**Folding 10 litre spraying quadcopter**

**Who and why**
- We sell to small farms and spraying contractors through farm-supply dealers. They treat terraces, orchards and wet fields that a tractor can't enter.
- One person carries it in a pickup, opens it at the field edge, and refills it all day.

**Flight**
- Payload: 10 litres (10 kg) of liquid.
- Take-off mass: under 25 kg.
- Loaded hover: 10 minutes, at about 3,900 W.
- Full thrust: at least 1.5 times the loaded weight.
- Lean: 15 degrees with a full tank, within the motors' continuous rating.
- Frame load: 118 N upward at each rotor.

**Spraying**
- Takes the 110-015 flat-fan tips that farmers already use, 0.6 L/min each at 3 bar.
- Empties the tank within 5 minutes.
- Leaves at most 0.3 litre when leaning 10 degrees.

**Handling**
- Folded: within 750 x 750 x 550 mm.
- Folding, refilling and battery change need no tools.
- Landing: three times the loaded weight, taken on one side of the landing gear.
- Dealers replace arms, blades and legs with hand tools.

**Must fit**
- Dealers' battery: 44.4 V, 16 Ah, 195 x 126 x 70 mm, 3.9 kg.
- Standard S60 x 6 canister thread at the filler.

**Environment**
- Spray drift, splashes, dust and sun, 0 to 40 °C.

**Volume and cost**
- 300 a year.
- Works cost: at most 3,000 euros, battery included.

---

**1. What the flight figures ask**

I budget 13.3 kg empty with battery, so 23.3 kg loaded. I size the drive at 24.4 kg, which leaves 1.1 kg for growth.

- Hover: 24.4 x 9.81 / 4 = 60 N a rotor.
- Frame: 118 N a rotor. On a 334 mm lever from fold to motor that is 39 N m. At the middle of the root clamp, 539 mm from the motor, it is 64 N m.
- Landing at the 25 kg limit: 3 x 25 x 9.81 = 736 N on one skid. Its legs stand 128 mm apart and the balance lies 16 mm to the rear (decision 6), so the rear leg takes 736 x (64 + 16) / 128 = 460 N.

**2. Rotors clear of the landing gear**

Motors stand on a 1,300 mm diagonal with 22 x 11 inch propellers. The discs then start 371 mm from the centre, outside the skid ends at about 310 mm. A 1,000 mm diagonal would fold smaller, but its discs would start at 221 mm and blow on the skids. Neighbouring blade tips pass 361 mm apart.

**3. Direct-drive motors, sized by the lean**

| Case | Needed | Given |
|---|---|---|
| Hover | 1.8 N m | 2.3 N m rated |
| Rear pair, 15 degree lean, 10% for steering | 1.8 / cos 15° x 1.04 x 1.10 = 2.1 N m | 2.3 N m rated |
| Full throttle, 6,150 rpm | 3.3 N m | 3.3 N m peak |

Hover torque and the full thrust of 107 N are estimates to be tested. The motor's two 698 bearings carry the propeller, with no gearing. Each pod holds an 80 A speed controller for a 55 A peak.

**4. Arms that fold level and lock by hand**

Folding downward fails: 389 mm of arm and guard would hang from an axis 343 mm above the ground. The arms therefore swing level through 132 degrees, all the same way round.

A hinge pin alone would take the 39 N m as 3.6 kN pairs across its 11 mm tongue. Instead, a hand-turned M45 x 1.5 sleeve pulls two butt faces together on a 45 degree cone. Eight turns free it. I estimate 1 kN of pull from 6 N m by hand. The pin is a coiled spring pin, whose friction holds a folded arm.

**5. Aluminium arms between two plates**

The arms are 31.75 x 1.2 mm tube in 6061-T6. At the clamp's outer face, 118 N x 513 mm gives 61 N m; over 848 mm³ that is 71 MPa. Carbon tube of this size would save about 0.24 kg over four arms. The cost aim decides for stock aluminium.

Each root clamp has two jaws with screws 40 mm apart, so 64 N m becomes 1.6 kN of pull and push. It sits between a 2.66 mm lower plate and a 1.9 mm upper plate, 38 mm apart. Dowels in clamp and pod set the arm's length and hold the motor upright.

**6. Battery above the tank**

Under the tank, the 70 mm pack would hang 14 mm off the ground, in the drips. It lies in a well in the tank's top instead. With its straps out, it lifts 7.5 mm and slides out forward.

The tank's floor falls 8 degrees from the front to a sump, and steeply from the sides. A gutter drains the well forward.

The liquid sits 48 mm behind the centre and the pack 20 mm ahead. Together they move the balance (10 x 48 - 3.9 x 20) / 24.4 = 16 mm to the rear. That is the 4% extra on the rear motors.

**7. One nozzle under each motor**

Four tips give 4 x 0.6 = 2.4 L/min, and the downwash carries the spray into the crop. Each hangs on a drop rod, its tip about 90 mm above the ground. The bought diaphragm pump gives 5 L/min open and 3.5 bar. Valves at the nozzles close below 0.7 bar to stop drips.

**8. Legs that also carry the tank**

The legs are 19.05 x 1.2 mm tube, splayed 20 degrees. A landing bends the rear one at its mount by 460 N x 100 mm = 46 N m, or 163 MPa. Posts between the hub plates stand over the leg mounts, so both plates take this moment. The tank hangs from clamps on the legs, which leaves the hub's underside free for hoses.

**9. Blades that swing**

Each blade turns on a stainless bush whose spigots sit in hub and strap, so the bolt only clamps. At full speed a blade pulls an estimated 2 kN, or 22 MPa on the 90 mm² beside its eye. With 0.3 mm of end play the bolt can't pinch a swollen nylon root. An O-ring gives the friction that holds a folded blade.

**How each family is made at 300 a year**

- Plates: laser cut, with no tool to pay for.
- Tubes: sawn and drilled in jigs.
- Clamps, knuckles, pods and hubs: milled or turned 6061, some from sawn extrusions. Outer knuckles, lock sleeves and blade eyes, which wear, are hard anodised.
- Blades, pod covers, tee halves, hose guides and lamp lenses: injection moulded. At 4 to 8 a drone, 1,200 to 2,400 a year share each tool. They need draft and straight-pull shapes.
- Tank: rotationally moulded HDPE with brass inserts. Holes in tray, pump and tabs are oversize, to take up shrinkage.
- Canopy: vacuum-formed ASA with 3 degrees of draft.
- Bought: motors, controllers, flight electronics, battery, pump, flow meter, nozzles, fittings and screws.

**Leads and hoses**

- Battery leads run through a keyed anti-spark plug (110 A, 300 A peak) to a distribution board on the lower plate. Hover takes 3,900 / 44.4 = 88 A.
- Each arm's leads run in one sleeve through an 18 mm passage in the fold, coiled in both tubes for slack.
- The 8 mm hoses run outside the arms, through an eye on each sleeve and a guide behind it. They reduce to 6 mm under the pods.

**Order of assembly**

1. Fit saddles, canopy blocks, board and electronics to the lower plate.
2. Build each arm with its fold, leads and pod.
3. Lay the arms on their dowels and plug them in. Add caps, posts and upper plate.
4. Bolt on leg mounts and landing gear.
5. Fit out the tank, hang it from the legs and add the tie bars.
6. Fit canopy and hoses, test with water, then add battery and propellers.

For service, a blade comes off with the two bolts of its hub strap. A leg is bonded into its mount and comes off with it, once the canopy is off and the mount's screws, tee and hanger are undone. An arm needs canopy and upper plate off; the mounts' screws pass through that plate, so the landing gear comes loose too.

**Check against the brief**

| Target | Verdict |
|---|---|
| 10 litres | To be tested; estimated 10.4 |
| Under 25 kg | To be tested; 23.3 kg budgeted, 24.4 kg with the growth used up |
| 10 min, 3,900 W | To be tested; 710 Wh / 3,900 W = 10.9 min, with almost no reserve. The flight controller reads the pack's voltage through the power module and lands the drone at a set limit, before the pack is flat. A discharge test has to find that limit; if the landing takes more than 710 - 650 = 60 Wh, the 10 min are missed |
| Thrust 1.5 times weight | To be tested; 4 x 107 / 239 = 1.8 |
| 15 degree lean | To be tested; 2.1 of 2.3 N m |
| 118 N a rotor | To be tested; arm tube at 71 MPa before clamping stress |
| Tips; empty in 5 min | To be tested; 110-015 tips fitted, 10 / 2.4 = 4.2 min |
| 0.3 litre left | To be tested; estimated 0.2 |
| Folded size | Met: about 655 x 635 x 456 mm of 750 x 750 x 550 mm, blades and mast included |
| No tools for folding, refilling, battery | Met: hand sleeves, screw cap, buckled straps; the 6 N m by hand is to be tested |
| Landing on one side | To be tested; rear leg at 163 MPa |
| Repair with hand tools | Met: blades in pairs of equal weight, legs bonded to their mounts, arms as bonded units |
| Battery and filler thread | Met: the 195 x 126 x 70 mm pack lies in a tray 198 mm long and a well 136 mm wide; the filler neck is S60 x 6 |
| Drift, splashes, dust, sun, 0 to 40 °C | To be tested |
| 3,000 euros | Not shown; stock tube, cut sheet and low-cost shell tools serve it, but parts, tools and labour at 300 a year have to be costed before release |

Trade-offs, and hazards that stay open:

- Four rotors can't fly on after losing one. The flight controller therefore keeps the drone low and inside a fence clear of people, and doesn't start the motors until the pilot has set the fence. How high the drone may fly and how far the fence must stand from people has to be worked out, from the fall at full speed and the reach of a thrown blade.
- The canopy is a hood, open at rim and arms for cooling air, so the hub must not be hosed.
- The sleeve's 1 kN can resist at most about 1 kN x 21.5 mm = 21.5 N m before the butt faces tip apart, and one edge starts to open earlier. Hover gives 20 N m. The sleeve itself takes the rest, and wear there needs an endurance test. A sleeve that works loose drops the drone, so each needs a hand-opened catch against turning back. This need is missed. Open, the catch must leave the sleeve its 32 mm of travel; shut, it must hold at whatever angle the sleeve comes tight, and stay shut under vibration. Its form has to be worked out and tested.
- The battery plug is the only isolator. It lies between the propellers, as the filler does, and a switch on the drone would be no safer to reach. The flight controller therefore locks all four motors after each landing and whenever a battery is plugged in, until the pilot stands clear and frees them with both sticks of the radio.

The fence, the landing on a low battery and the motor lock are settings of the flight controller, to be tried out before release. The model that follows doesn't have the sleeve catches. They hold up its release, as do the fence's height and distance and the battery's voltage limit, because people could be hurt without them.

design.py (build123d, millimetres) builds the pieces and their assembly, and ends with product, the parts list, where each made piece names the folder of its shop programs. Its other words: bodies: what moves as one, the first standing still; joins: how the copies of a body hold; joints: a tree, each at 0 in the pose drawn; stops: copies that meet at the end of a range; cables: drawn only; order: each copy with the way it comes from, and how far; show: about six seconds of the product at work; carries: the load of its use; yearly: how many are made in a year; spec: the ratings, loads, sizes and flows of such a product; drives: what moves each axis; tools: tool points with their payload; balances: it walks, flies, swims or balances. Part 1 of 3:

FILE: design.py
"""Folding 10 litre spraying quadcopter: four rotors, four sleeve-locked folds, a nozzle under each motor."""
import functools
import math

from build123d import *


# ---------------------------------------------------------------- layout
REACH = 650                       # centre to motor
ARM_Z = 343                       # arm axes above the ground
ARM_ANGLES = (45, 135, 225, 315)
ROTOR_ANGLES = (86, 128, 72, 0)   # propellers, from +x
SPIN = (1, -1, 1, -1)             # seen from above, 1 is counter-clockwise
TUBE_D, TUBE_WALL = 31.75, 1.2
BOND, LEAD_IN = 0.2, 0.5          # glue gap on the diameter; chamfer at the mouth of a seat
PITCH = {3: 0.5, 4: 0.7, 5: 0.8}
CLEAR = {3: 3.4, 4: 4.5, 5: 5.5}
SINK = {4: 9.1}                   # countersink for ISO 10642
WASHER = {3: (7, 3.2, 0.5), 4: (9, 4.3, 0.8), 5: (10, 5.3, 1)}    # ISO 7089
# A dowel in each root saddle and in each pod enters the tube's underside: the two set the arm's length and the motor upright
DOWEL_D, DOWEL_L, ROOT_DOWEL, POD_DOWEL = 4, 6, -17, -51

# ---------------------------------------------------------------- hub
PLATE_T, LID_T = 2.66, 1.9
# A root clamp is a frame of two jaws and two webs: it hands the arm's 64 N m to the plates as 1.6 kN of pull and push.
CLAMP_AT, CLAMP_JAW = 111, 20     # its middle along the arm, and from there to each jaw's screws
CLAMP_W, CLAMP_H, CLAMP_L = 50, 19, 51
# Its screws take 1.5 N m, 2 kN each: the jaws, 18.5 long, put 87 MPa round the tube, and 137 MPa with the arm's bending.
CLAMP_WINDOW, CLAMP_NOTCH, CLAMP_OPENING, CLAMP_WEB, POCKET_R = 14, 30, 33, 3.5, 3.4
CLAMP_GAP, CLAMP_SCREW, LID_SCREW = 0.5, 19.5, 12
CAP_BORE, CAP_BORE_DEPTH = 7.5, 4.5
KEY_HOLE = 5                      # way through the upper plate to a clamp screw
# A post over each leg mount joins both plates, which take the leg's moment as pull and push, up to the 68 N m at which the leg bends
POST_R, POST_L = 4.5, 2 * CLAMP_H
TUBE_ROOT = 85
DECK_Z = ARM_Z - CLAMP_H          # top of the lower plate
BELLY_Z = DECK_Z - PLATE_T
LOFT_Z = ARM_Z + CLAMP_H          # underside of the upper plate
LOWER_OUTLINE = [(53, 124), (78, 119), (134, 63)]
UPPER_OUTLINE = [(40, 104), (64, 115), (79, 115), (124, 70), (124, 54), (104, 40)]
UPPER_OPENING = [(44, 66), (66, 44)]
RELIEFS, RELIEF_D = [(-27, -111), (27, -111)], 12                 # battery leads
GROMMET_AT, GROMMET_D, GROMMET_BORE = (-88, 0), 18, 14            # pump, flow meter and lamp leads, which pass with their plugs on
BLOCK, BLOCK_L, BLOCK_X = 12.7, 18, 44    # canopy blocks
BLOCK_FOOT, BLOCK_SCREW_Z = 13, 5

# ---------------------------------------------------------------- canopy: a hood against spray, open at the rim and the arms for air
CANOPY_Z, CANOPY_WALL, CANOPY_DRAFT, CANOPY_R, CANOPY_SKIRT = 322, 1.7, 3, 4, 5
CANOPY_PLAN = [(53, 127), (80, 122), (137, 65)]
CANOPY_ROOF = [(140, 58), (90, 64), (30, 66)]                     # half width, height
CANOPY_SIDE = [(-130, 63), (-60, 67), (110, 67), (130, 62)]       # y, height
RIB_PLAN = [(41, -121), (81, -114), (98, 88), (74, 115), (44, 115)]
RIB_FOOT, RIB_SLOPE = 58, 25
RIB_SIDE = [(-130, 66), (-40, 71), (130, 73)]
SCOOP_W, SCOOP_SIDE = 70, [(-60, 68), (84, 53), (98, 72)]
NOTCH_AT, NOTCH_W, NOTCH_H = 142, 62, 44
AERIAL_Y, AERIAL_H, SMA_D, JACK_HOLE = -20, 48, 6.35, 6.5         # SMA bulkhead, 1/4-36
LAMP_H, GASKET_T, SQUEEZE = 32, 1, 0.2    # soft gaskets lie on the free side of the formed wall

# ---------------------------------------------------------------- fold (x from the butt faces)
FOLD = 316
FOLD_RANGE, HINGE_Y = 132, 15.5
# The hinge pin is a coiled spring pin, 5.25 across when free. It stays in the fork, and presses into the hard-anodised eye of the tongue
# with about 4 kN: 2 N m of friction, 6 N at the pod, keep a folded arm where it is put; tilted 15 degrees its weight gives 0.9 N m
HINGE_PIN, HINGE_PIN_L, HINGE_PIN_BORE, PIN_TIGHT, PUNCH_HOLE, PIN_SPOT = 5, 22, 2.6, 0.03, 3.5, 11
LUG_R, LUG_ROOT_R, LUG_RELIEF = 5, 4.2, 8
TONGUE, FORK_GAP, RELIEF_Y, RELIEF_R = 11, 11.2, 7.5, 3.4
PASSAGE_D, COLLAR_R, HEAD_R = 18, 19, 21.65
MOUTH, LOOM_D = 1.2, 10.5         # the passage is chamfered at both butt faces, and the leads cross them in one sleeve
THREAD_D, THREAD_P, THREAD_X = 45, 1.5, (-14, -4)                 # M45 x 1.5
# The thread runs by hand: the knuckle's is cut under size for play, and the sleeve's over size for its hard anodising
THREAD_PLAY, THREAD_COAT = 0.2, 0.1
SOCKET_R = (TUBE_D + BOND) / 2
INNER_END, INNER_SEAT, INNER_PINS = -50, -17, (-42, -32)
OUTER_END, OUTER_SEAT, OUTER_PINS = 79, 38, (46, 58)
# The sleeve seats on a 45 degree cone, which leaves it no play. Thread, cone and O-ring are greased: 6 N m by hand shut the butt faces with 1 kN.
SHOULDER = 28.5                   # where the cone leaves the head
# An O-ring under the sleeve's lip, squeezed 12%, keeps the spray out. Its drag isn't enough to trust against shaking loose: the sleeve still lacks its catch
O_RING_BORE, O_RING_CORD, O_RING_SEAT_R, O_RING_X = 34, 2, 17.35, (33, 35.6)
INNER_OUTSIDE = [(INNER_END, COLLAR_R - 0.5), (INNER_END + 0.5, COLLAR_R), (-17.5, COLLAR_R), (THREAD_X[0], THREAD_D / 2),
                 (THREAD_X[1], THREAD_D / 2), (THREAD_X[1] + 1, 21.5), (LUG_R, 21.5)]
INNER_INSIDE = [(INNER_END, SOCKET_R + 0.5), (INNER_END + 0.5, SOCKET_R), (INNER_SEAT, SOCKET_R), (INNER_SEAT, 14),
                (INNER_SEAT + 5, PASSAGE_D / 2), (-MOUTH, PASSAGE_D / 2), (0, PASSAGE_D / 2 + MOUTH), (LUG_R, PASSAGE_D / 2 + MOUTH)]
OUTER_OUTSIDE = [(OUTER_END, COLLAR_R - 0.5), (OUTER_END - 0.5, COLLAR_R), (SHOULDER + HEAD_R - COLLAR_R, COLLAR_R),
                 (SHOULDER, HEAD_R), (-LUG_R, HEAD_R)]
OUTER_INSIDE = [(OUTER_END, SOCKET_R + 0.5), (OUTER_END - 0.5, SOCKET_R), (OUTER_SEAT, SOCKET_R), (OUTER_SEAT, 14),
                (21.5, 14), (16.5, PASSAGE_D / 2), (MOUTH, PASSAGE_D / 2), (0, PASSAGE_D / 2 + MOUTH), (-LUG_R, PASSAGE_D / 2 + MOUTH)]
SLEEVE_X, SLEEVE_R, SLEEVE_TRAVEL = (-16, 38), 25.5, 32
SLEEVE_BORE_R, SLEEVE_LIP_R, SLEEVE_RELIEF = HEAD_R + 0.05, COLLAR_R + 0.1, (-3, 0)
RING_X, RING_SEAT_R, RING_R = (6, 14), 24.5, 28
SLEEVE_OUTSIDE = [(SLEEVE_X[0], 24.2), (-12, SLEEVE_R), (RING_X[0], SLEEVE_R), (RING_X[0], RING_SEAT_R), (RING_X[1], RING_SEAT_R),
                  (RING_X[1], SLEEVE_R), (29, SLEEVE_R), (32, 24), (SLEEVE_X[1], 21.2)]
SLEEVE_INSIDE = [(SLEEVE_X[0], THREAD_D / 2), (SLEEVE_RELIEF[0], THREAD_D / 2), (SLEEVE_RELIEF[0], THREAD_D / 2 + 0.2),
                 (SLEEVE_RELIEF[1], THREAD_D / 2 + 0.2), (SLEEVE_RELIEF[1], SLEEVE_BORE_R), (SHOULDER + HEAD_R - SLEEVE_BORE_R, SLEEVE_BORE_R),
                 (SHOULDER + 2, HEAD_R - 2), (SHOULDER + 3.5, SLEEVE_LIP_R), (SLEEVE_X[1], SLEEVE_LIP_R)]
FLUTES, FLUTE_R, FLUTE_DEPTH = 20, 9.525 / 2, 0.8
HOSE_D, HOSE_DROP, EYE_D = 8, 33, 14
GUIDE_W, GUIDE_R = 3.5, 21.5

# ---------------------------------------------------------------- pod (origin where motor and arm axes cross, +x outward)
POD_R, POD_TOP, POD_BOTTOM, POD_WALL, POD_DECK = 36, 5, -27, 2.5, 5
NECK_END, TUBE_END, NECK_R, NECK_W, EAR_T = -84, -38, 18, 50, 8
TUBE_GAP = 0.5                    # the tube stops short of its seat's end, so that the dowel alone places the pod
NECK_FLAT, CHIN_W, CHIN_Z = -56, 36, -18.5    # from NECK_FLAT on, the neck's underside is flat for the lamp
NECK_SCREWS = [(x, y) for x in (-77, -62) for y in (-21, 21)]
WAY_SLOT, WAY_Z = (20, 12.7), -7  # wire way from the tube, which the speed controller's XT60 plug passes
# A rubber bung shuts the tube's end, grips the sleeved leads and presses on the pod's wall round the wire way
BUNG_L, BUNG_PROUD = 8, 0.3
LAMP_WAY_D, LAMP_WAY_Z = 5, -22
COVER_PCR, COVER_BOSS_R, COVER_THREAD, COVER_ANGLES = 31.5, 4, 9, (40, 130, 230, 320)
MOTOR_PCR, PHASE_R, PHASE_ANGLE, PHASE_D = 18, 24, 165, 13        # four M4 on a 36 circle
ESC_R, ESC_FLAT, ESC_T, ESC_SCREWS = 26, -6, 14, [(0, -21), (0, 21)]
COVER_T, GUARD_R, GUARD_T, GUARD_TOP, GUARD_LEAN = 3.5, 47.5, 4, 32, 3
GUARD_POSTS, POST_W, GUARD_RAIL, GUARD_KERB = (-56, -21, 21, 56), (6, 8.5), 5, 4
GUARD_SPAN, COVER_END = 61, -37.6
CAP_EAR_T, CROWN_HOLES, CROWN_HOLE_D = 3, (-74, -56), 7
LENS_R, LENS_H, LENS_WALL = 17, 12.5, 1.5
BUSH_L, BUSH_WALL, BUSH_TIGHT = 4.5, 1.3, 0.4                     # rubber bushes in the wire ways

# ---------------------------------------------------------------- motor 6220, propeller 22 x 11
MOTOR_R, MOTOR_H, MOTOR_BASE, SHAFT_D = 35.5, 34, 5.5, 8
BEARING_Z, BEARING_D, BEARING_W = (3, 19), 19, 6                  # 698
STATOR_R, STATOR_Z, TEETH, MAGNETS = 31, (8, 28), 24, 28
BELL_PCR, BELL_BOSS, BELL_ROOF = 10, 28.5, 30
PIVOT, HUB_W, HUB_BOSS_R, HUB_FLOOR, HUB_SEAT, HUB_VALLEY = 32, 24, 16, 5, 9.5, 28
ROOT_R, SHANK_T, ROOT_L, WASHER_T, BLADE_RANGE = 13, 4.5, 20, 0.5, 100
# A blade pulls 2 kN at full speed. Its root is a boss round a moulded-in metal eye: 22 MPa on the net section and 50 MPa at the eye,
# 27 MPa hovering, in a nylon that bears 100 MPa when moist
ROOT_T, ROOT_BOSS_R, ROOT_DRAFT, ROOT_FILLET = 9, 12, 3, 0.8
ROOT_EYE_D, EYE_PLAY, EYE_GROOVE = 15, 0.04, (2, 0.5)
# The bush's spigots carry that pull into hub and strap, and the bolt only clamps.
BUSH_D, BUSH_BORE, SPIGOT_D, SPIGOT_L, SPIGOT_PLAY, SPIGOT_SEAT = 8, 4.1, 6, 2.5, 0.05, 3
BUSH_PLAY = 0.03                  # off the barrel, which runs in the anodised eye and keeps the blade's pitch
# The end play keeps the bolt's clamping off the root, also when the nylon has swollen. An O-ring in the eye's recess presses the root flat
# on its lower washer with 40 N, whose friction holds three times a blade's weight
PIVOT_CORD, RECESS_D, END_PLAY = 1.5, 11.8, 0.3
RECESS_DEPTH, STACK = 0.8 * PIVOT_CORD - END_PLAY, ROOT_T + 2 * WASHER_T + END_PLAY
POST_X = PIVOT - (ROOT_R + HUB_W / 2 * math.sin(math.radians(BLADE_RANGE - 90))) / math.cos(math.radians(BLADE_RANGE - 90))
STRAP_T = 3.04
# Blade sections: span from the pivot, leading edge, trailing edge, pitch angle, thickness, edge land, rise
BLADE_ROWS = [(ROOT_L, ROOT_R, -ROOT_R, 0, SHANK_T, SHANK_T, 0), (40, 13, -15, 11, 4.5, 3, 0), (60, 14, -24, 20, 4.4, 1.3, 0),
              (80, 16, -32, 21.5, 4.3, 0.9, 0), (100, 17, -32, 19, 4.1, 0.9, 0), (120, 17, -29, 16.5, 3.9, 0.9, 0.5),
              (140, 16, -27, 14.5, 3.6, 0.9, 1), (160, 15, -25, 13, 3.3, 0.9, 1.5), (180, 14, -22, 12, 3, 0.9, 2),
              (200, 12, -19, 11, 2.6, 0.9, 2.4), (216, 9, -16, 10.2, 2.2, 0.9, 2.7), (232, 5, -13, 9.5, 1.8, 0.9, 3),
              (247, -3, -10, 9, 1.2, 0.9, 3.3)]
AEROFOIL = [(0, 0), (0.1, 0.62), (0.3, 1), (0.5, 0.92), (0.75, 0.55), (1, 0)]   # share of chord, share of thickness

# ---------------------------------------------------------------- drop rod and nozzle
ROD_D, ROD_WALL, ROD_L, ROD_SEAT, ROD_PIN = 12.7, 1.2, 154, -22, 7
ROD_SOCKET_L, ROD_PCR, ROD_PILOT_D, ROD_THREAD = 48, 9, 8, 7.5
ROD_SOCKET_OUTSIDE = [(2, ROD_PILOT_D / 2 - 0.45), (1.6, ROD_PILOT_D / 2 - 0.05), (0, ROD_PILOT_D / 2 - 0.05), (0, 14), (-3, 14),
                      (-12, 12), (-12, 8), (0.5 - ROD_SOCKET_L, 8), (-ROD_SOCKET_L, 7.5)]
NOZZLE_GRIP, NOZZLE_EARS, VALVE_Z, INLET_X, NOZZLE_L = 14, 19, -12, -15, 25

# ---------------------------------------------------------------- landing gear
LEG_D, LEG_WALL, LEG_SPLAY, LEG_Y = 19.05, 1.2, 20, 64
SKID_X, SKID_L, SHOE_D, SHOE_L = 234, 380, 26, 104
SKID_Z, SHOE_WALL = SHOE_D / 2, (SHOE_D - LEG_D) / 2 + 0.2      # the shoe is stretched on
LEG_SPAN = (BELLY_Z - SKID_Z) / math.cos(math.radians(LEG_SPLAY))
LEG_X = SKID_X - LEG_SPAN * math.sin(math.radians(LEG_SPLAY))
MOUNT_R, MOUNT_FLATS, MOUNT_TOE, MOUNT_TOE_R = 12.5, 23, -22, 6
MOUNT_FLANGE, MOUNT_SEAT, MOUNT_BOLT, MOUNT_END = -4, -12, -22, -36    # down the leg's axis
MOUNT_THREAD, MOUNT_SCREWS = 8.4, [(-21, 0), (-5, -5), (-5, 5)]
LEG_L = 306
TEE_R, TEE_RUN, TEE_STEM, TEE_GAP, TEE_BOSS_H, TEE_BOSS_R = 12, 21, 38, 0.4, 12.5, 4
TEE_LEG_BOLT, TEE_EAR, TEE_DRAFT = 28, 14, 1.5
TEE_BOLTS = [(0, 0), (0, TEE_LEG_BOLT), (-TEE_EAR, TEE_EAR), (TEE_EAR, TEE_EAR)]
# Two screws shut each hanger on its leg and hold a tab to its side, so that the tab cannot turn; the upper one ends in the tie bar.
HANGER_AT, HANGER_R, HANGER_T, HANGER_EAR, HANGER_SCREW, HANGER_PITCH, SLIT = 116, 13, 18, 21, 16, 9, 1.5
TAB_X, TAB_R, TAB_ARM, TAB_T = 120, 8.5, 8, 12.7
TAB_Y = LEG_Y - HANGER_R - TAB_T / 2
BAR_D, BAR_THREAD, BAR_L = 9.525, 13, 2 * TAB_Y - TAB_T
BOSS_X = LEG_X + HANGER_AT * math.sin(math.radians(LEG_SPLAY)) - HANGER_SCREW * math.cos(math.radians(LEG_SPLAY))
BOSS_Z = BELLY_Z - HANGER_AT * math.cos(math.radians(LEG_SPLAY)) - HANGER_SCREW * math.sin(math.radians(LEG_SPLAY))

# ---------------------------------------------------------------- tank (z from the ground)
TANK_WALL, TANK_R, TANK_TOP, TANK_LEDGE, TANK_REAR = 3, 14, 249, 203, 245
# The floor falls from both ends and both sides to a sump behind the pump, with the outlet in its middle
SUMP_Y, SUMP_L, SUMP_Z, FLOOR_FALL, FLOOR_FRONT = 82, 44, 84, 8, -95
FLOOR_RISE = (SUMP_Y - SUMP_L / 2 - FLOOR_FRONT) * math.tan(math.radians(FLOOR_FALL))
TANK_FRONT = [(54, SUMP_Z), (136, 166), (136, 226), (110, TANK_TOP)]
TANK_SIDE = [(-175, 142), (FLOOR_FRONT, SUMP_Z + FLOOR_RISE), (SUMP_Y - SUMP_L / 2, SUMP_Z), (SUMP_Y + SUMP_L / 2, SUMP_Z), (TANK_REAR, 120),
             (TANK_REAR, TANK_TOP), (-70, TANK_TOP), (-175, 222)]
TANK_PLAN = [(54, -175), (136, -85), (136, 75), (104, TANK_REAR - 45), (62, TANK_REAR)]
TANK_FACETS = [((112, -85, 141), (2, -1, -2.2)), ((110, 55, TANK_TOP), (1, 0.3, 1.15))]
WELL_Y, WELL_W, WELL_L, WELL_Z, WELL_SLOPE, TANK_EDGE = -20, 136, 207, 215, 18, 6
# The battery's well drains by a gutter that falls forward through the middle of the sill, over which the battery slides out.
SILL_Z, GUTTER_W, GUTTER_Y, GUTTER_Z, GUTTER_FALL = 227, 44, 60, 211, 1
POCKET_X, POCKET_W = 106, 36
FILLER_Y, FILLER_D, FILLER_H, FILLER_P, FILLER_HOLE = 180, 60, 20, 6, 50   # S60 x 6 canister thread
OUTLET_D, OUTLET_H, OUTLET_P, OUTLET_HOLE = 24, 12, 2, 20
NECK_WALL, LIQUID_AT = 2, (0, 48, 169)                            # the middle of ten litres
FLOOR = Pos(0, SUMP_Y - SUMP_L / 2, SUMP_Z) * Rot(-FLOOR_FALL, 0, 0)       # under the front part of the floor, y from the sump
PUMP_Y, PUMP_DROP, PUMP_FOOT_T, PUMP_FEET = -80, 28, 3, [(x, y) for x in (-31, 31) for y in (22, 60)]   # pump 123 x 76 x 52
METER_AT, METER_FEET, METER_FOOT_T = (-55, -125), [(19, 0), (0, -19)], 2
TRAY_W, TRAY_L, TRAY_T, TRAY_LIP, TRAY_BEND, TRAY_PAD = 126, 198, 1.52, 11, 1.6, 4
TRAY_WINDOW, WINDOW_R, TRAY_SCREWS = (60, 120), 12, [(x, y) for x in (-45, 45) for y in (-78, 78)]
FLOAT = {3: 5, 4: 5.5, 5: 7}      # holes over the tank's inserts, under washers: they take up 1% of scatter in its shrinkage
PACK_W, PACK_L, PACK_H, PACK_PAD_L = 126, 195, 70, 136
STRAP_Y, ANCHOR_X, WEB_W, WEB_T, KEEPER_T = (-45, 30), 96, 20, 1.5, 3.04
# Knurled brass inserts with a closed end, bolted into the mould and moulded in: thread, its depth, and places whose z points out
INSERT_WALL, FLIP = 1.5, Rot(180, 0, 0)
INSERTS = {"tab": (5, 9, [Pos(s * TAB_X, y, TANK_LEDGE) * FLIP for s in (1, -1) for y in (-TAB_Y, TAB_Y)]),
           "pump": (4, 8, [FLOOR * Pos(x, PUMP_Y + y) * FLIP for x, y in PUMP_FEET]),
           "meter": (3, 7, [FLOOR * Pos(*METER_AT) * Pos(x, y) * FLIP for x, y in METER_FEET]),
           "tray": (3, 7, [Pos(x, WELL_Y + y, WELL_Z) for x, y in TRAY_SCREWS]),
           "strap": (4, 8, [Pos(s * ANCHOR_X, y, TANK_TOP) for y in STRAP_Y for s in (1, -1)])}
TEE_X, TEE_DROP, TEE_THREAD = 122, 14, 8.5    # hose tees under the hub

MAST_AT, MAST_D, MAST_WALL, MAST_BORE, MAST_FOOT, MAST_L = 238, 7.94, 1, 8.1, 19, 78
MAST_CLAMP_T, MAST_BOSS_W, MAST_BOSS, MAST_EAR, MAST_SCREW = 13, 13, 33, 28, 23.5
DISH_OUTSIDE, DISH_BORE, DISH_PILOT = [(-6, 6), (-1, 6), (1, 18), (3, 18)], 6, 5
BOARD_OUTLINE, BOARD_T, SPACER_H = [(30, 70), (62, 38)], 2, 8
BOARD_SCREWS = [(x, y) for x in (-55, 55) for y in (-22, 22)]
BOARD_Z = DECK_Z + SPACER_H + BOARD_T
XT60_AT, XT60_PITCH = 55, 7.2     # the motor sockets' pins, along each arm
XT30_AT, XT30_PITCH = [(-52, 0), (52, 0)], 5    # pump, power module
LEAD_PADS, LEAD_HOLE = [(-14, -58), (14, -58)], 4.4
SIGNAL_AT, BUS_AT, PUMP_SIGNAL_AT = (39, 16), (0, 47), (-31, 0)
FC_SIZE, PAD_T = (48, 73, 20), 2
PMU_AT, PMU_SIZE = (96, 0), (34, 54, 13)
RADIO_AT, RADIO_SIZE = (0, 99), (46, 30, 13)

UP = (Align.CENTER, Align.CENTER, Align.MIN)
DOWN = (Align.CENTER, Align.CENTER, Align.MAX)
CUT = Mode.SUBTRACT


def tan(degrees):
    return math.tan(math.radians(degrees))


def polar(r, degrees):
    return r * math.cos(math.radians(degrees)), r * math.sin(math.radians(degrees))


def mirrored(half):
    """An outline from its right half."""
    return [*half, *[(-x, y) for x, y in reversed(half)]]


def quartered(quarter):
    """An outline from one quarter."""
    return mirrored([*[(x, -y) for x, y in quarter], *reversed(quarter)])


def outline(points, plane=Plane.XY, radius=0, inset=0):
    """A sketch of a polygon, set in and with round corners if asked."""
    area = sum(a[0] * b[1] - a[1] * b[0] for a, b in zip(points, [*points[1:], points[0]]))
    with BuildSketch(plane) as sketch:
        Polygon(*(points if area > 0 else points[::-1]), align=None)
        if inset:
            offset(amount=-inset, kind=Kind.INTERSECTION)
        if radius:
            fillet(sketch.vertices(), radius)
    return sketch.sketch


def lathe_section(outside, inside):
    """The section of a piece that is round about z, from (z, radius) lists."""
    return outline([(r, z) for z, r in (*outside, *reversed(inside))], Plane.XZ)


def hole(d, depth=None):
    """A plain hole down from the current locations; through, if it has no depth."""
    Cylinder(d / 2, depth or 600, align=DOWN if depth else Align.CENTER, mode=CUT)


def tapped(d, depth):
    """A blind thread down from the current locations, drilled three pitches deeper."""
    hole(d, depth)
    hole(d - PITCH[d], depth + 3 * PITCH[d])


def countersunk(d):
    hole(CLEAR[d])
    Cone(CLEAR[d] / 2, SINK[d] / 2, (SINK[d] - CLEAR[d]) / 2, align=DOWN, mode=CUT)


def lead_in(d):
    """The chamfer at the mouth of a bore that goes down from the current locations."""
    Cone(d / 2, d / 2 + LEAD_IN, LEAD_IN, align=DOWN, mode=CUT)


def facing(at, way):
    """A location at a point, with its z along a direction."""
    return Plane(at, z_dir=way).location


# ================================================================ hub
JAW_SCREWS, CAP_SCREWS = ([(x, y) for x in (-CLAMP_JAW, CLAMP_JAW) for y in (-half, half)] for half in (CLAMP_SCREW, LID_SCREW))
ROOT_SCREWS = [(Rot(0, 0, a) * Pos(CLAMP_AT + x, y)).position for a in ARM_ANGLES for x, y in JAW_SCREWS]
LID_SCREWS = [(Rot(0, 0, a) * Pos(CLAMP_AT + x, y)).position for a in ARM_ANGLES for x, y in CAP_SCREWS]
LEG_TOPS = [Rot(0, 0, side) * Pos(LEG_X, y) for side in (0, 180) for y in (-LEG_Y, LEG_Y)]
LEG_SCREWS = [(top * Pos(x, y)).position for top in LEG_TOPS for x, y in MOUNT_SCREWS]
WALL_Y = CANOPY_PLAN[0][1] - CANOPY_WALL - (DECK_Z + BLOCK / 2 - CANOPY_Z) * tan(CANOPY_DRAFT)
BLOCK_PLACES = [Rot(0, 0, side) * Pos(x, -WALL_Y) for side in (0, 180) for x in (-BLOCK_X, BLOCK_X)]
SMALL_SCREWS = [*[tuple((b * Pos(0, BLOCK_FOOT)).position)[:2] for b in BLOCK_PLACES], *BOARD_SCREWS,
                *[(s * TEE_X, y) for s in (1, -1) for y in (-8, 8)]]


def make_lower_plate():
    with BuildPart() as plate:
        extrude(outline(quartered(LOWER_OUTLINE), radius=6), PLATE_T)
        with Locations(*ROOT_SCREWS, *LEG_SCREWS):
            hole(CLEAR[4])
        with Locations(*SMALL_SCREWS):
            hole(CLEAR[3])
        with Locations(*RELIEFS):
            hole(RELIEF_D)
        with Locations(GROMMET_AT):
            hole(GROMMET_D)
    return plate.part


def make_upper_plate():
    with BuildPart() as plate:
        extrude(outline(quartered(UPPER_OUTLINE), radius=6), LID_T)
        extrude(outline(quartered(UPPER_OPENING), radius=12), LID_T, mode=CUT)
        with Locations(*LID_SCREWS):
            hole(CLEAR[3])
        with Locations(*ROOT_SCREWS):
            hole(KEY_HOLE)
        with Locations(*LEG_SCREWS):
            hole(CLEAR[4])
    return plate.part


def post_section():
    with BuildSketch() as section:
        add(outline(MOUNT_SCREWS))
        offset(amount=POST_R, kind=Kind.ARC)
    return section.sketch


def make_leg_post():
    with BuildPart() as post:
        extrude(post_section(), POST_L, dir=(0, 0, 1))
        with Locations(*MOUNT_SCREWS):
            hole(CLEAR[4])
    return post.part


def clamp_side():
    with BuildSketch(Plane.YZ) as side:
        with Locations((0, -CLAMP_GAP)):
            Rectangle(CLAMP_W, CLAMP_H - CLAMP_GAP, align=(Align.CENTER, Align.MAX))
        fillet(side.vertices(), 1)
        Circle(TUBE_D / 2, mode=CUT)
    return side.sketch


def clamp_pockets():
    """What is milled away between the jaws: the window, and a notch outside each web."""
    with BuildSketch() as pockets:
        RectangleRounded(CLAMP_WINDOW, CLAMP_OPENING, POCKET_R)
        with Locations(*[(0, s * (CLAMP_OPENING / 2 + CLAMP_WEB + 8)) for s in (1, -1)]):
            RectangleRounded(CLAMP_NOTCH, 16, POCKET_R)
    return pockets.sketch


def root_clamp(hole_d):
    """Half of a root clamp, below the tube's axis (x)."""
    with BuildPart() as clamp:
        extrude(clamp_side(), CLAMP_L / 2, both=True)
        extrude(clamp_pockets(), CLAMP_H, both=True, mode=CUT)
        with Locations(*JAW_SCREWS):
            hole(hole_d)
    return clamp.part


def make_root_saddle():
    half = root_clamp(4)
    with BuildPart() as saddle:
        add(half)
        with Locations((ROOT_DOWEL, 0)):
            hole(DOWEL_D - PIN_TIGHT)
    return saddle.part


def make_root_cap():
    half = root_clamp(CLEAR[4])
    with BuildPart() as cap:
        add(half)
        with Locations(*[facing((x, y, -CLAMP_H), (0, 0, -1)) for x, y in JAW_SCREWS]):
            hole(CAP_BORE, CAP_BORE_DEPTH)
        with Locations(*CAP_SCREWS):
            hole(3)
    return cap.part


BLOCK_LEAN = (0, -1, tan(CANOPY_DRAFT))
BLOCK_SCREW = facing((0, (BLOCK_SCREW_Z - BLOCK / 2) * tan(CANOPY_DRAFT), BLOCK_SCREW_Z), BLOCK_LEAN)


def make_canopy_block():
    with BuildPart() as block:
        lean = BLOCK / 2 * tan(CANOPY_DRAFT)
        extrude(outline([(-lean, 0), (BLOCK_L, 0), (BLOCK_L, BLOCK), (lean, BLOCK)], Plane.YZ), BLOCK / 2, both=True)
        with Locations((0, BLOCK_FOOT)):
            hole(3)
        with Locations(BLOCK_SCREW):
            tapped(3, 7.5)
    return block.part


def on_flank(side, height):
    """A place on the outside of the canopy's right (1) or left (-1) wall; z points out, x runs down."""
    x = CANOPY_PLAN[-1][0] - height * tan(CANOPY_DRAFT)
    return Plane((side * x, AERIAL_Y, height), x_dir=(side * tan(CANOPY_DRAFT), 0, -1), z_dir=(side, 0, tan(CANOPY_DRAFT))).location


CANOPY_SCREWS = [Pos(0, 0, DECK_Z - CANOPY_Z) * b * BLOCK_SCREW * Pos(0, 0, CANOPY_WALL) for b in BLOCK_PLACES]


@functools.cache
def canopy_room():
    """What the canopy encloses, carried on below its rim: the shape of the forming tool."""
    core, inset, low = CANOPY_R, CANOPY_WALL, -20
    with BuildPart() as hull:
        foot = outline(quartered(CANOPY_PLAN), Plane.XY.offset(low), inset=core + low * tan(CANOPY_DRAFT))
        extrude(foot, 100, taper=CANOPY_DRAFT)
        extrude(outline(mirrored([(CANOPY_ROOF[0][0], -40), *CANOPY_ROOF]), Plane.XZ, inset=core), 200, both=True, mode=Mode.INTERSECT)
        extrude(outline([(-135, -40), *CANOPY_SIDE, (135, -40)], Plane.YZ, inset=core), 200, both=True, mode=Mode.INTERSECT)
        offset(amount=core - inset, kind=Kind.ARC)
    with BuildPart() as rib:
        extrude(outline(RIB_PLAN, Plane.XY.offset(RIB_FOOT), inset=core), 16, taper=RIB_SLOPE)
        extrude(outline([(-130, 0), *RIB_SIDE, (130, 0)], Plane.YZ, inset=core), 200, both=True, mode=Mode.INTERSECT)
        offset(amount=core - inset, kind=Kind.ARC)
    with BuildPart() as scoop:
        floor = SCOOP_SIDE[1][1]
        extrude(outline([*SCOOP_SIDE, (98, 90), (-60, 90)], Plane.YZ, inset=core), 100, both=True)
        flanks = [(SCOOP_W / 2, floor - 5), (SCOOP_W / 2 + 45 * tan(RIB_SLOPE), floor + 40)]
        extrude(outline(mirrored(flanks), Plane.XZ, inset=core), 200, both=True, mode=Mode.INTERSECT)
        offset(amount=core + inset, kind=Kind.ARC)
    with BuildPart() as body:
        add(hull.part)
        add(rib.part)
        add(rib.part.mirror(Plane.YZ))
        add(scoop.part, mode=CUT)
        split(bisect_by=Plane.XY.offset(-CANOPY_SKIRT), keep=Keep.TOP)
    return body.part


def make_canopy():
    room = canopy_room()
    with BuildPart() as canopy:
        add(room)
        offset(amount=CANOPY_WALL, kind=Kind.ARC)
        split(bisect_by=Plane.XY, keep=Keep.TOP)
        add(room, mode=CUT)
        with PolarLocations(NOTCH_AT, 4, start_angle=ARM_ANGLES[0]):
            Box(24, NOTCH_W, NOTCH_H, align=UP, mode=CUT)
        with Locations(*[screw * Pos(0, 0, 1) for screw in CANOPY_SCREWS]):
            hole(CLEAR[3], 5)
        with Locations(*[on_flank(side, AERIAL_H) * Pos(0, 0, 1) for side in (1, -1)]):
            hole(JACK_HOLE, 5)
    return canopy.part


# ================================================================ arms
INNER_TUBE_L = FOLD + INNER_SEAT - TUBE_ROOT
OUTER_TUBE_L = REACH + TUBE_END - TUBE_GAP - FOLD - OUTER_SEAT
INNER_TUBE_HOLES = [FOLD + x - TUBE_ROOT for x in INNER_PINS]
OUTER_TUBE_HOLES = [x - OUTER_SEAT for x in OUTER_PINS]
INNER_TUBE_DOWEL, OUTER_TUBE_DOWEL = CLAMP_AT + ROOT_DOWEL - TUBE_ROOT, REACH + POD_DOWEL - FOLD - OUTER_SEAT
PIN_HOLE = 4.1


def tube(d, wall, length, holes=(), hole_d=PIN_HOLE):
    """A tube along x from 0, with cross holes along y."""
    with BuildPart() as part:
        with BuildSketch(Plane.YZ):
            Circle(d / 2)
            Circle(d / 2 - wall, mode=CUT)
        extrude(amount=length)
        for x in holes:
            with Locations(facing((x, 0, 0), (0, 1, 0))):
                hole(hole_d)
    return part.part


def arm_tube(length, holes, dowel):
    plain = tube(TUBE_D, TUBE_WALL, length, holes)
    with BuildPart() as part:
        add(plain)
        with Locations((dowel, 0)):
            hole(PIN_HOLE, TUBE_D)
    return part.part


def make_inner_tube():
    return arm_tube(INNER_TUBE_L, INNER_TUBE_HOLES, INNER_TUBE_DOWEL)


def make_outer_tube():
    return arm_tube(OUTER_TUBE_L, OUTER_TUBE_HOLES, OUTER_TUBE_DOWEL)


def hinge_side(way):
    """Seen along the pin, what a knuckle keeps: butt face, lug and the bevel that is the folded stop. way: the side of its tube."""
    bevel = polar(30, 90 - FOLD_RANGE / 2)
    with BuildSketch() as side:
        add(outline([(0, HINGE_Y), (0, -30), (way * 90, -30), (way * 90, HINGE_Y + bevel[1]), (way * bevel[0], HINGE_Y + bevel[1])]))
        with Locations((0, HINGE_Y)):
            Circle(LUG_R)
        fillet([v for v in side.vertices() if 0 < way * v.X < LUG_R and v.Y > HINGE_Y], LUG_ROOT_R)
    return side.sketch


def make_inner_knuckle():
    with BuildPart() as knuckle:
        revolve(outline([*INNER_OUTSIDE, *reversed(INNER_INSIDE)]), Axis.X)
        extrude(hinge_side(-1), 30, both=True, mode=Mode.INTERSECT)
        with BuildSketch(Plane.YZ.offset(-LUG_RELIEF)):       # the fork, open to the cable passage
            Rectangle(30, FORK_GAP, align=(Align.MIN, Align.CENTER))
        extrude(amount=20, mode=CUT)
        with Locations((0, HINGE_Y, HINGE_PIN_L / 2)):
            hole(HINGE_PIN, HINGE_PIN_L)                      # the ISO 8748 pin is pressed down to a shoulder
            hole(PUNCH_HOLE)
            Cylinder(PIN_SPOT / 2, 10, align=UP, mode=CUT)
            lead_in(HINGE_PIN)
        with Locations(*[facing((x, 0, 0), (0, 1, 0)) for x in INNER_PINS]):
            hole(4)
    return knuckle.part


def make_outer_knuckle():
    with BuildPart() as knuckle:
        revolve(outline([*OUTER_OUTSIDE, *reversed(OUTER_INSIDE)]), Axis.X)
        extrude(hinge_side(1), 30, both=True, mode=Mode.INTERSECT)
        with BuildSketch(Plane.YZ.offset(LUG_RELIEF)):        # room for the fork on both sides of the tongue
            with Locations(*[(RELIEF_Y + 15, s * (TONGUE / 2 + 15)) for s in (1, -1)]):
                RectangleRounded(30, 30, RELIEF_R)
        extrude(amount=-20, mode=CUT)
        revolve(outline([(x, r) for r, xs in ((O_RING_SEAT_R, O_RING_X), (HEAD_R, O_RING_X[::-1])) for x in xs]), Axis.X, mode=CUT)
        with Locations((0, HINGE_Y)):
            hole(HINGE_PIN + PIN_TIGHT / 3)
        with Locations(*[facing((x, 0, 0), (0, 1, 0)) for x in OUTER_PINS]):
            hole(4)
    return knuckle.part


def make_lock_sleeve():
    with BuildPart() as sleeve:
        revolve(outline([*SLEEVE_OUTSIDE, *reversed(SLEEVE_INSIDE)]), Axis.X)
        with BuildSketch(Plane.YZ):
            with PolarLocations(SLEEVE_R - FLUTE_DEPTH + FLUTE_R, FLUTES):
                Circle(FLUTE_R)
        extrude(amount=SLEEVE_X[1], both=True, mode=CUT)
    return sleeve.part


def eyed_ring(bore_r, outer_r, width, edge):
    """A ring about z with a hose eye toward +x."""
    with BuildPart() as ring:
        with BuildSketch() as plan:
            Circle(outer_r)
            with Locations(((HOSE_DROP + bore_r / 2) / 2, 0)):
                SlotCenterToCenter(HOSE_DROP - bore_r / 2, EYE_D)
            fillet([v for v in plan.vertices() if abs(v.Y) > 1 and v.X < HOSE_DROP - 1], 3)
        extrude(amount=width / 2, both=True)
        fillet([e for e in ring.edges() if abs(e.center().Z) > width / 2 - 0.01], edge)
        hole(2 * bore_r)
        with Locations((HOSE_DROP, 0)):
            hole(HOSE_D + 0.6)
    return ring.part


def make_sleeve_ring():
    return eyed_ring(RING_SEAT_R + 0.15, RING_R, RING_X[1] - RING_X[0] - 0.4, 1.5)


def make_hose_guide():
    return eyed_ring(COLLAR_R + BOND / 2, GUIDE_R, GUIDE_W, 0.5)


# ================================================================ pods
COVER_SCREWS = [polar(COVER_PCR, a) for a in COVER_ANGLES]
MOTOR_SCREWS = [polar(MOTOR_PCR, a) for a in ARM_ANGLES]
ROD_SCREWS = [polar(ROD_PCR, a) for a in (0, 120, 240)]
POD_ROOF, PHASE_AT = POD_TOP - POD_DECK, polar(PHASE_R, PHASE_ANGLE)


def pod_plan(end=TUBE_END, width=CHIN_W):
    """The can with its neck, as far as it reaches at some height."""
    with BuildSketch() as plan:
        Circle(POD_R)
        Rectangle(-end, width, align=(Align.MAX, Align.CENTER))
        fillet([v for v in plan.vertices() if end + 1 < v.X < -1], 5)
    return plan.sketch


def pod_room():
    with BuildSketch() as room:
        Circle(POD_R - POD_WALL)
        with Locations(*COVER_SCREWS):
            Circle(COVER_BOSS_R, mode=CUT)
        fillet([v for v in room.vertices() if v.Y * v.Y > 1 and math.hypot(v.X, v.Y) > POD_R - POD_WALL - 0.01], 5)
    return room.sketch


def clamp_section(ear, x):
    """Half a tube clamp with its ears, below the axis."""
    with BuildSketch(Plane.YZ.offset(x)) as section:
        Circle(NECK_R)
        Rectangle(NECK_W, 2 * (ear + CLAMP_GAP))
        fillet([v for v in section.vertices() if 1 < abs(v.X) < NECK_R and abs(v.Y) > 1], 5 if ear > 4 else 1)
        with Locations((0, -CLAMP_GAP)):
            Rectangle(2 * NECK_W, NECK_W, align=(Align.CENTER, Align.MIN), mode=CUT)
    return section.sketch


def make_pod():
    with BuildPart() as pod:
        extrude(pod_plan().moved(Pos(0, 0, POD_BOTTOM)), POD_TOP - POD_BOTTOM)
        extrude(pod_plan(NECK_FLAT).moved(Pos(0, 0, CHIN_Z)), -CLAMP_GAP - CHIN_Z)
        extrude(pod_plan(NECK_FLAT, NECK_W).moved(Pos(0, 0, -CLAMP_GAP)), -EAR_T)
        extrude(clamp_section(EAR_T, NECK_END), NECK_FLAT - NECK_END)
        with Locations(facing((TUBE_END, 0, 0), (-1, 0, 0))):
            Cylinder(TUBE_D / 2, TUBE_END - NECK_END, align=UP, mode=CUT)
        extrude(pod_room().moved(Pos(0, 0, POD_BOTTOM)), POD_ROOF - POD_BOTTOM, mode=CUT)
        with BuildSketch(Plane.YZ.offset(TUBE_END)):
            with Locations((0, WAY_Z)):
                SlotOverall(*WAY_SLOT)
        extrude(amount=8, mode=CUT)
        with Locations((POD_DOWEL, 0)):
            hole(DOWEL_D - PIN_TIGHT)
        with Locations(facing((TUBE_END, 0, LAMP_WAY_Z), (-1, 0, 0))):
            hole(LAMP_WAY_D, 8)
        with Locations(*[facing((x, y, POD_ROOF), (0, 0, -1)) for x, y in MOTOR_SCREWS]):
            countersunk(4)
        with Locations(PHASE_AT):
            hole(PHASE_D)
        with Locations(*ESC_SCREWS, *NECK_SCREWS):
            hole(3)
        with Locations(*[facing((x, y, POD_BOTTOM), (0, 0, -1)) for x, y in COVER_SCREWS]):
            tapped(3, COVER_THREAD)
    return pod.part


CAP_L = TUBE_END - NECK_END - 0.5


def make_pod_cap():
    with BuildPart() as cap:
        extrude(clamp_section(CAP_EAR_T, NECK_END), CAP_L)
        with Locations(facing((0, 0, 0), (1, 0, 0))):
            hole(TUBE_D)
        with Locations(*NECK_SCREWS):
            hole(CLEAR[3])
        with Locations(*[(x, 0) for x in CROWN_HOLES]):
            hole(CROWN_HOLE_D)
    return cap.part


def guard_r(z):
    """Inside radius of the guard's cage."""
    return GUARD_R + (z - POD_BOTTOM) * tan(GUARD_LEAN)


def make_pod_cover():
    """The pod's floor, with the cage that guards the motor."""
    floor, rail, kerb = POD_BOTTOM - COVER_T, GUARD_TOP - GUARD_RAIL, POD_BOTTOM + GUARD_KERB
    start = Plane.XZ.rotated((0, 0, -GUARD_SPAN))
    with BuildPart() as cage:
        for angle in GUARD_POSTS:
            foot, head = POST_W
            extrude(outline(mirrored([(foot / 2, floor), (head / 2, GUARD_TOP)]), Plane.YZ.rotated((0, 0, angle))), 60)
        revolve(outline([(40, rail), (60, rail), (60, GUARD_TOP), (40, GUARD_TOP)], Plane.XZ.rotated((0, 0, GUARD_POSTS[0]))), Axis.Z, 2 * GUARD_POSTS[-1])
        wall = [(guard_r(floor), floor), (guard_r(floor) + GUARD_T, floor), (guard_r(GUARD_TOP) + GUARD_T, GUARD_TOP), (guard_r(GUARD_TOP), GUARD_TOP)]
        revolve(outline(wall, Plane.XZ), Axis.Z, mode=Mode.INTERSECT)
    with BuildPart() as cover:
        extrude(pod_plan(COVER_END).moved(Pos(0, 0, floor)), COVER_T)
        revolve(outline([(30, floor), (guard_r(floor), floor), (GUARD_R, POD_BOTTOM), (30, POD_BOTTOM)], start), Axis.Z, 2 * GUARD_SPAN)
        rim = [(GUARD_R - 2.5, POD_BOTTOM), (GUARD_R, POD_BOTTOM), (guard_r(kerb), kerb), (GUARD_R - 2, kerb)]
        revolve(outline(rim, start), Axis.Z, 2 * GUARD_SPAN)
        add(cage.part)
        lip_r = POD_R - POD_WALL - 0.2
        for angle in (-15, 70, 160, 260):                     # lips that centre it in the pod
            lip = [(lip_r - 1.6, POD_BOTTOM), (lip_r, POD_BOTTOM), (lip_r - 0.3, POD_BOTTOM + 2), (lip_r - 1.4, POD_BOTTOM + 2)]
            revolve(outline(lip, Plane.XZ.rotated((0, 0, angle))), Axis.Z, 30)
        with Locations(*COVER_SCREWS, *ROD_SCREWS):
            hole(CLEAR[3])
        hole(ROD_PILOT_D + 0.1)
    return cover.part


def lens_body(inset):
    """Half a dome under z = 0, on the -x side."""
    r, h = LENS_R - inset, LENS_H - inset
    with BuildPart() as dome:
        with BuildSketch(Plane.YZ) as section:
            add(outline([(0, 0), (0, -h), (r - h * tan(6), -h), (r, 0)]))
            fillet(section.vertices().group_by(Axis.Y)[0].sort_by(Axis.X)[-1], 8 - inset)
        revolve(axis=Axis.Z, revolution_arc=180)
    return dome.part


def make_lamp_lens():
    outside, inside = lens_body(0), lens_body(LENS_WALL)
    with BuildPart() as lens:
        add(outside)
        add(inside, mode=CUT)
    return lens.part


def make_rod_socket():
    bore_r = (ROD_D + BOND) / 2
    inside = [(2, 0), (ROD_SEAT, 0), (ROD_SEAT, bore_r), (0.4 - ROD_SOCKET_L, bore_r), (-ROD_SOCKET_L, bore_r + 0.4)]
    with BuildPart() as socket:
        revolve(lathe_section(ROD_SOCKET_OUTSIDE, inside), Axis.Z)
        with Locations(*ROD_SCREWS):
            tapped(3, ROD_THREAD)
    return socket.part


def make_drop_rod():
    return tube(ROD_D, ROD_WALL, ROD_L, [ROD_L - ROD_PIN], 3.2)


# ================================================================ propellers
BELL_SCREWS = [polar(BELL_PCR, a) for a in ARM_ANGLES]
POST_TOP = HUB_SEAT + STACK


def hub_plan():
    with BuildSketch() as plan:
        SlotCenterToCenter(2 * PIVOT, HUB_W)
        Circle(HUB_BOSS_R)
        fillet([v for v in plan.vertices() if 1 < abs(v.X) < HUB_BOSS_R and abs(v.Y) > 1], 8)
    return plan.sketch


def make_propeller_hub():
    with BuildPart() as hub:
        extrude(hub_plan(), POST_TOP)
        with Locations((0, 0, HUB_FLOOR)):
            Box(HUB_VALLEY, 50, 20, align=UP, mode=CUT)
        with Locations(*[(s * (POST_X + 15), 0, HUB_SEAT) for s in (1, -1)]):
            Box(30, 50, 20, align=UP, mode=CUT)
        hole(SHAFT_D + 0.03)
        with Locations(facing((0, 0, 0), (0, 0, -1))):
            lead_in(SHAFT_D)
        with Locations(*BELL_SCREWS):
            hole(CLEAR[3])
        with Locations((-PIVOT, 0, HUB_SEAT), (PIVOT, 0, HUB_SEAT)):
            hole(4)
            hole(SPIGOT_D, SPIGOT_SEAT)
    return hub.part


def make_hub_strap():
    with BuildPart() as strap:
        with BuildSketch():
            SlotCenterToCenter(2 * PIVOT, HUB_W - 2)
            SlotCenterToCenter(PIVOT - 6, 8, mode=CUT)
        extrude(amount=STRAP_T)
        with Locations((-PIVOT, 0), (PIVOT, 0)):
            hole(SPIGOT_D)
    return strap.part


SPIGOT_R, BARREL_R = (SPIGOT_D - SPIGOT_PLAY) / 2, (BUSH_D - BUSH_PLAY) / 2
BUSH_END = [(-SPIGOT_L, SPIGOT_R - 0.3), (0.3 - SPIGOT_L, SPIGOT_R), (0, SPIGOT_R), (0, BARREL_R)]
BUSH_OUTSIDE = [*BUSH_END, *[(STACK - z, r) for z, r in reversed(BUSH_END)]]


def make_blade_bush():
    with BuildPart() as bush:
        revolve(lathe_section(BUSH_OUTSIDE, [(-SPIGOT_L, BUSH_BORE / 2), (STACK + SPIGOT_L, BUSH_BORE / 2)]), Axis.Z)
    return bush.part


def blade_section(x, lead, trail, pitch, thick, land, rise):
    """A flat-bottomed aerofoil, sheared to its pitch so that it leaves the mould."""
    def point(share, up):
        y = lead + (trail - lead) * share
        return y, rise + y * tan(pitch) + up
    with BuildSketch(Plane.YZ.offset(x)) as section:
        with BuildLine():
            back = [Vector(point(s, land / 2 + (thick - land) * t)) for s, t in AEROFOIL]
            add(Edge.make_spline(back, parameters=[s for s, _ in AEROFOIL]))
            Polyline(point(1, land / 2), point(1, -land / 2), point(0, -land / 2), point(0, land / 2))
        make_face()
    return section.sketch


EYE_BORE_R = (BUSH_D + EYE_PLAY) / 2
EYE_OUTSIDE = [(s * z, r) for s in (-1, 1) for z, r in ((ROOT_T / 2, ROOT_EYE_D / 2), (EYE_GROOVE[0] / 2, ROOT_EYE_D / 2),
                                                        (EYE_GROOVE[0] / 2, ROOT_EYE_D / 2 - EYE_GROOVE[1]))[::-s]]
EYE_INSIDE = [(-ROOT_T / 2, EYE_BORE_R), (ROOT_T / 2 - RECESS_DEPTH, EYE_BORE_R), (ROOT_T / 2 - RECESS_DEPTH, RECESS_D / 2), (ROOT_T / 2, RECESS_D / 2)]


def make_blade_eye():
    with BuildPart() as eye:
        revolve(lathe_section(EYE_OUTSIDE, EYE_INSIDE), Axis.Z)
    return eye.part

def eye_room():
    """What the eye takes up in the blade's root."""
    with BuildPart() as room:
        revolve(lathe_section(EYE_OUTSIDE, [(-ROOT_T / 2, 0), (ROOT_T / 2, 0)]), Axis.Z)
    return room.part


def root_plan():
    with BuildSketch() as plan:
        Circle(ROOT_R)
        Rectangle(ROOT_L, 2 * ROOT_R, align=(Align.MIN, Align.CENTER))
    return plan.sketch


@functools.cache
def make_blade_ccw():
    sections, room = [blade_section(*row) for row in BLADE_ROWS], eye_room()
    with BuildPart() as root:
        extrude(root_plan(), SHANK_T / 2)
        with Locations((0, 0, SHANK_T / 2)):
            Cone(ROOT_BOSS_R, ROOT_BOSS_R - (ROOT_T - SHANK_T) / 2 * tan(ROOT_DRAFT), (ROOT_T - SHANK_T) / 2, align=UP)
        fillet([e for e in root.edges().filter_by(GeomType.CIRCLE) if abs(e.radius - ROOT_BOSS_R) < 0.01], ROOT_FILLET)
        mirror(about=Plane.XY)
    with BuildPart() as blade:
        loft(sections)
        add(root.part)
        add(room, mode=CUT)
    return blade.part


def make_blade_cw():
    other = make_blade_ccw()
    with BuildPart() as blade:
        mirror(other, Plane.XZ)
    return blade.part


# ================================================================ landing gear
MOUNT_TOP = Rot(0, LEG_SPLAY, 0)                              # the hub's underside, seen from the leg
LEG_HOLES = [MOUNT_SEAT - MOUNT_BOLT, LEG_SPAN + MOUNT_SEAT - TEE_LEG_BOLT]


def mount_socket():
    with BuildSketch() as plan:
        Circle(MOUNT_R)
        Rectangle(3 * MOUNT_R, MOUNT_FLATS, mode=Mode.INTERSECT)
    return plan.sketch


def mount_plan():
    reach = MOUNT_R * math.sin(math.acos(MOUNT_FLATS / 2 / MOUNT_R))
    with BuildSketch() as plan:
        add(mount_socket())
        add(outline([(-reach, MOUNT_FLATS / 2), (MOUNT_TOE - MOUNT_TOE_R, 5), (MOUNT_TOE - MOUNT_TOE_R, -5), (-reach, -MOUNT_FLATS / 2)]))
        fillet(plan.vertices().group_by(Axis.X)[0], MOUNT_TOE_R - 1)
    return plan.sketch


def make_leg_mount():
    with BuildPart() as mount:
        extrude(mount_plan().moved(Pos(0, 0, MOUNT_FLANGE)), 20, dir=(0, 0, 1))
        extrude(mount_socket().moved(Pos(0, 0, MOUNT_END)), MOUNT_FLANGE - MOUNT_END)
        split(bisect_by=Plane(MOUNT_TOP), keep=Keep.BOTTOM)
        with Locations((0, 0, MOUNT_SEAT)):
            hole(LEG_D + BOND, 30)
        with Locations(facing((0, 0, MOUNT_END), (0, 0, -1))):
            lead_in(LEG_D + BOND)
        with Locations(facing((0, 0, MOUNT_BOLT), (0, 1, 0))):
            hole(PIN_HOLE)
        with Locations(*[MOUNT_TOP * Pos(x, y) for x, y in MOUNT_SCREWS]):
            tapped(4, MOUNT_THREAD)
    return mount.part


def make_leg():
    plain = tube(LEG_D, LEG_WALL, LEG_L, LEG_HOLES[:1])
    with BuildPart() as leg:
        add(plain)
        with Locations((LEG_HOLES[1], 0)):
            hole(3.2)
    return leg.part


SKID_HOLES = [SKID_L / 2 - LEG_Y, SKID_L / 2 + LEG_Y]


def make_skid():
    return tube(LEG_D, LEG_WALL, SKID_L, SKID_HOLES, 3.2)


def make_skid_shoe():
    return tube(SHOE_D, SHOE_WALL, SHOE_L)


def tee_bores():
    """What the skid (x) and the leg (y) take up in a tee."""
    with BuildPart() as bores:
        Cylinder(LEG_D / 2, 100, rotation=(0, 90, 0))
        Cylinder(LEG_D / 2, 60, rotation=(-90, 0, 0), align=UP)
    return bores.part


def make_tee_half():
    bores = tee_bores()
    with BuildPart() as tee:
        Cylinder(TEE_R, 2 * TEE_RUN + 2, rotation=(0, 90, 0))
        Cylinder(TEE_R - 0.2, TEE_STEM + 1, rotation=(-90, 0, 0), align=UP)
        extrude(outline(mirrored([(TEE_RUN, -20), (TEE_RUN, TEE_STEM)])), 15, taper=TEE_DRAFT, mode=Mode.INTERSECT)
        with Locations(*TEE_BOLTS):
            Cone(TEE_BOSS_R + 0.4, TEE_BOSS_R, TEE_BOSS_H, align=UP)
        add(bores, mode=CUT)
        split(bisect_by=Plane.XY.offset(TEE_GAP), keep=Keep.TOP)
        with Locations(*[(x, y, TEE_BOSS_H) for x, y in TEE_BOLTS]):
            Cone(1.6, 1.85, TEE_BOSS_H, align=DOWN, mode=CUT)
    return tee.part


def hanger_plan():
    with BuildSketch() as plan:
        Circle(HANGER_R)
        Rectangle(HANGER_EAR, 2 * HANGER_R, align=(Align.MAX, Align.CENTER))
        fillet(plan.vertices().group_by(Axis.X)[0], 1)
    return plan.sketch


HANGER_HOLES = [(-HANGER_SCREW, 0, s * HANGER_PITCH / 2) for s in (1, -1)]


def make_tank_hanger():
    with BuildPart() as hanger:
        extrude(hanger_plan(), HANGER_T / 2, both=True)
        hole(LEG_D)
        with Locations(*[facing((0, 0, s * HANGER_T / 2), (0, 0, s)) for s in (1, -1)]):
            lead_in(LEG_D)
        Box(30, SLIT, 30, align=(Align.MAX, Align.CENTER, Align.CENTER), mode=CUT)
        with Locations(*[facing(point, (0, 1, 0)) for point in HANGER_HOLES]):
            hole(CLEAR[4])
    return hanger.part


def make_tank_bar():
    with BuildPart() as bar:
        Cylinder(BAR_D / 2, BAR_L)
        with Locations(*[facing((0, 0, s * BAR_L / 2), (0, 0, s)) for s in (1, -1)]):
            tapped(4, BAR_THREAD)
    return bar.part


TAB_TOP, TAB_REACH = TANK_LEDGE - BOSS_Z, TAB_X - BOSS_X
TAB_HOLES = [(x, 0, z) for x, z in (polar(s * HANGER_PITCH / 2, 90 + LEG_SPLAY) for s in (1, -1))]


def tab_side():
    with BuildSketch(Plane.XZ) as side:
        Circle(TAB_R)
        add(outline([(TAB_REACH - 7, TAB_TOP), (TAB_REACH - 7, TAB_TOP - TAB_ARM), (TAB_R, TAB_TOP - TAB_ARM), (TAB_R, 0),
                     (-TAB_R, 0), (-TAB_R, TAB_TOP)]))
        fillet([v for v in side.vertices() if v.Y < -1 and abs(v.X + TAB_R) > 0.1], 2)
    return side.sketch


def make_tank_tab():
    with BuildPart() as tab:
        extrude(tab_side(), TAB_T / 2, both=True)
        for point, d in zip(TAB_HOLES, (CLEAR[4], 4)):
            with Locations(facing(point, (0, 1, 0))):
                hole(d)
        with Locations((TAB_REACH, 0)):
            hole(FLOAT[5])
    return tab.part


# ================================================================ tank
def tank_hull(inset):
    with BuildPart() as hull:
        extrude(outline(mirrored(TANK_FRONT), Plane.XZ, inset=TANK_R), 300, both=True)
        extrude(outline(TANK_SIDE, Plane.YZ, inset=TANK_R), 300, both=True, mode=Mode.INTERSECT)
        extrude(outline(mirrored(TANK_PLAN), inset=TANK_R), 300, mode=Mode.INTERSECT)
        for (x, y, z), (u, v, w) in TANK_FACETS:
            for s in (1, -1):
                split(bisect_by=Plane((s * x, y, z), z_dir=(s * u, v, w)).offset(-TANK_R), keep=Keep.BOTTOM)
        offset(amount=TANK_R - inset, kind=Kind.ARC)
    return hull.part


def tank_hollow(plane, width, length, slope, grow):
    """A recess with round corners and sloping sides, open toward the plane's normal."""
    with BuildPart() as hollow:
        with BuildSketch(plane.offset(TANK_EDGE)):
            Rectangle(width - 2 * TANK_EDGE, length - 2 * TANK_EDGE)
        extrude(amount=110, taper=-slope)
        offset(amount=TANK_EDGE + grow, kind=Kind.ARC)
    return hollow.part


FILLER = Pos(0, FILLER_Y, TANK_TOP)
OUTLET = Pos(0, SUMP_Y, SUMP_Z) * FLIP
INSERT_PLACES = {use: places for use, (_, _, places) in INSERTS.items()}


@functools.cache
def tank_body(inset):
    """The tank as a solid: its outside, or the room that lies a wall further in."""
    hull = tank_hull(TANK_EDGE)
    well = tank_hollow(Plane((0, WELL_Y, WELL_Z)), WELL_W, WELL_L, WELL_SLOPE, TANK_EDGE)
    sill = tank_hollow(Plane((0, WELL_Y - WELL_L / 2 - 30, SILL_Z)), WELL_W, 100, WELL_SLOPE, TANK_EDGE)
    gutter = tank_hollow(Plane(Pos(0, GUTTER_Y, GUTTER_Z) * Rot(GUTTER_FALL, 0, 0) * Pos(0, -140)), GUTTER_W, 280, WELL_SLOPE, TANK_EDGE)
    pockets = [tank_hollow(Plane((s * (POCKET_X + 30), y, TANK_LEDGE), x_dir=(1, 0, 0), z_dir=(0, 0, -1)), 60, POCKET_W, 3, TANK_EDGE)
               for s in (1, -1) for y in (-TAB_Y, TAB_Y)]
    pins = []
    for use, (d, length, _) in INSERTS.items():
        with BuildPart() as pin:
            Cylinder(d / 2 + INSERT_WALL + inset, length + INSERT_WALL + inset, align=DOWN)
            if inset:
                fillet(pin.edges().sort_by(Axis.Z)[0], inset)
        pins += [place * pin.part for place in INSERT_PLACES[use]]
    with BuildPart() as body:
        add(hull)
        add([well, sill, gutter, *pockets], mode=CUT)
        offset(amount=TANK_EDGE - inset, kind=Kind.ARC)       # rounds the rims of well and pockets
        add(pins, mode=CUT)
    return body.part


def make_tank():
    outside, room = tank_body(0), tank_body(TANK_WALL)
    with BuildPart() as tank:
        add(outside)
        add(room, mode=CUT)
        with Locations(FILLER):
            hole(FILLER_HOLE, 2 * TANK_WALL)
        with Locations(OUTLET):
            hole(OUTLET_HOLE, 2 * TANK_WALL)
    return tank.part
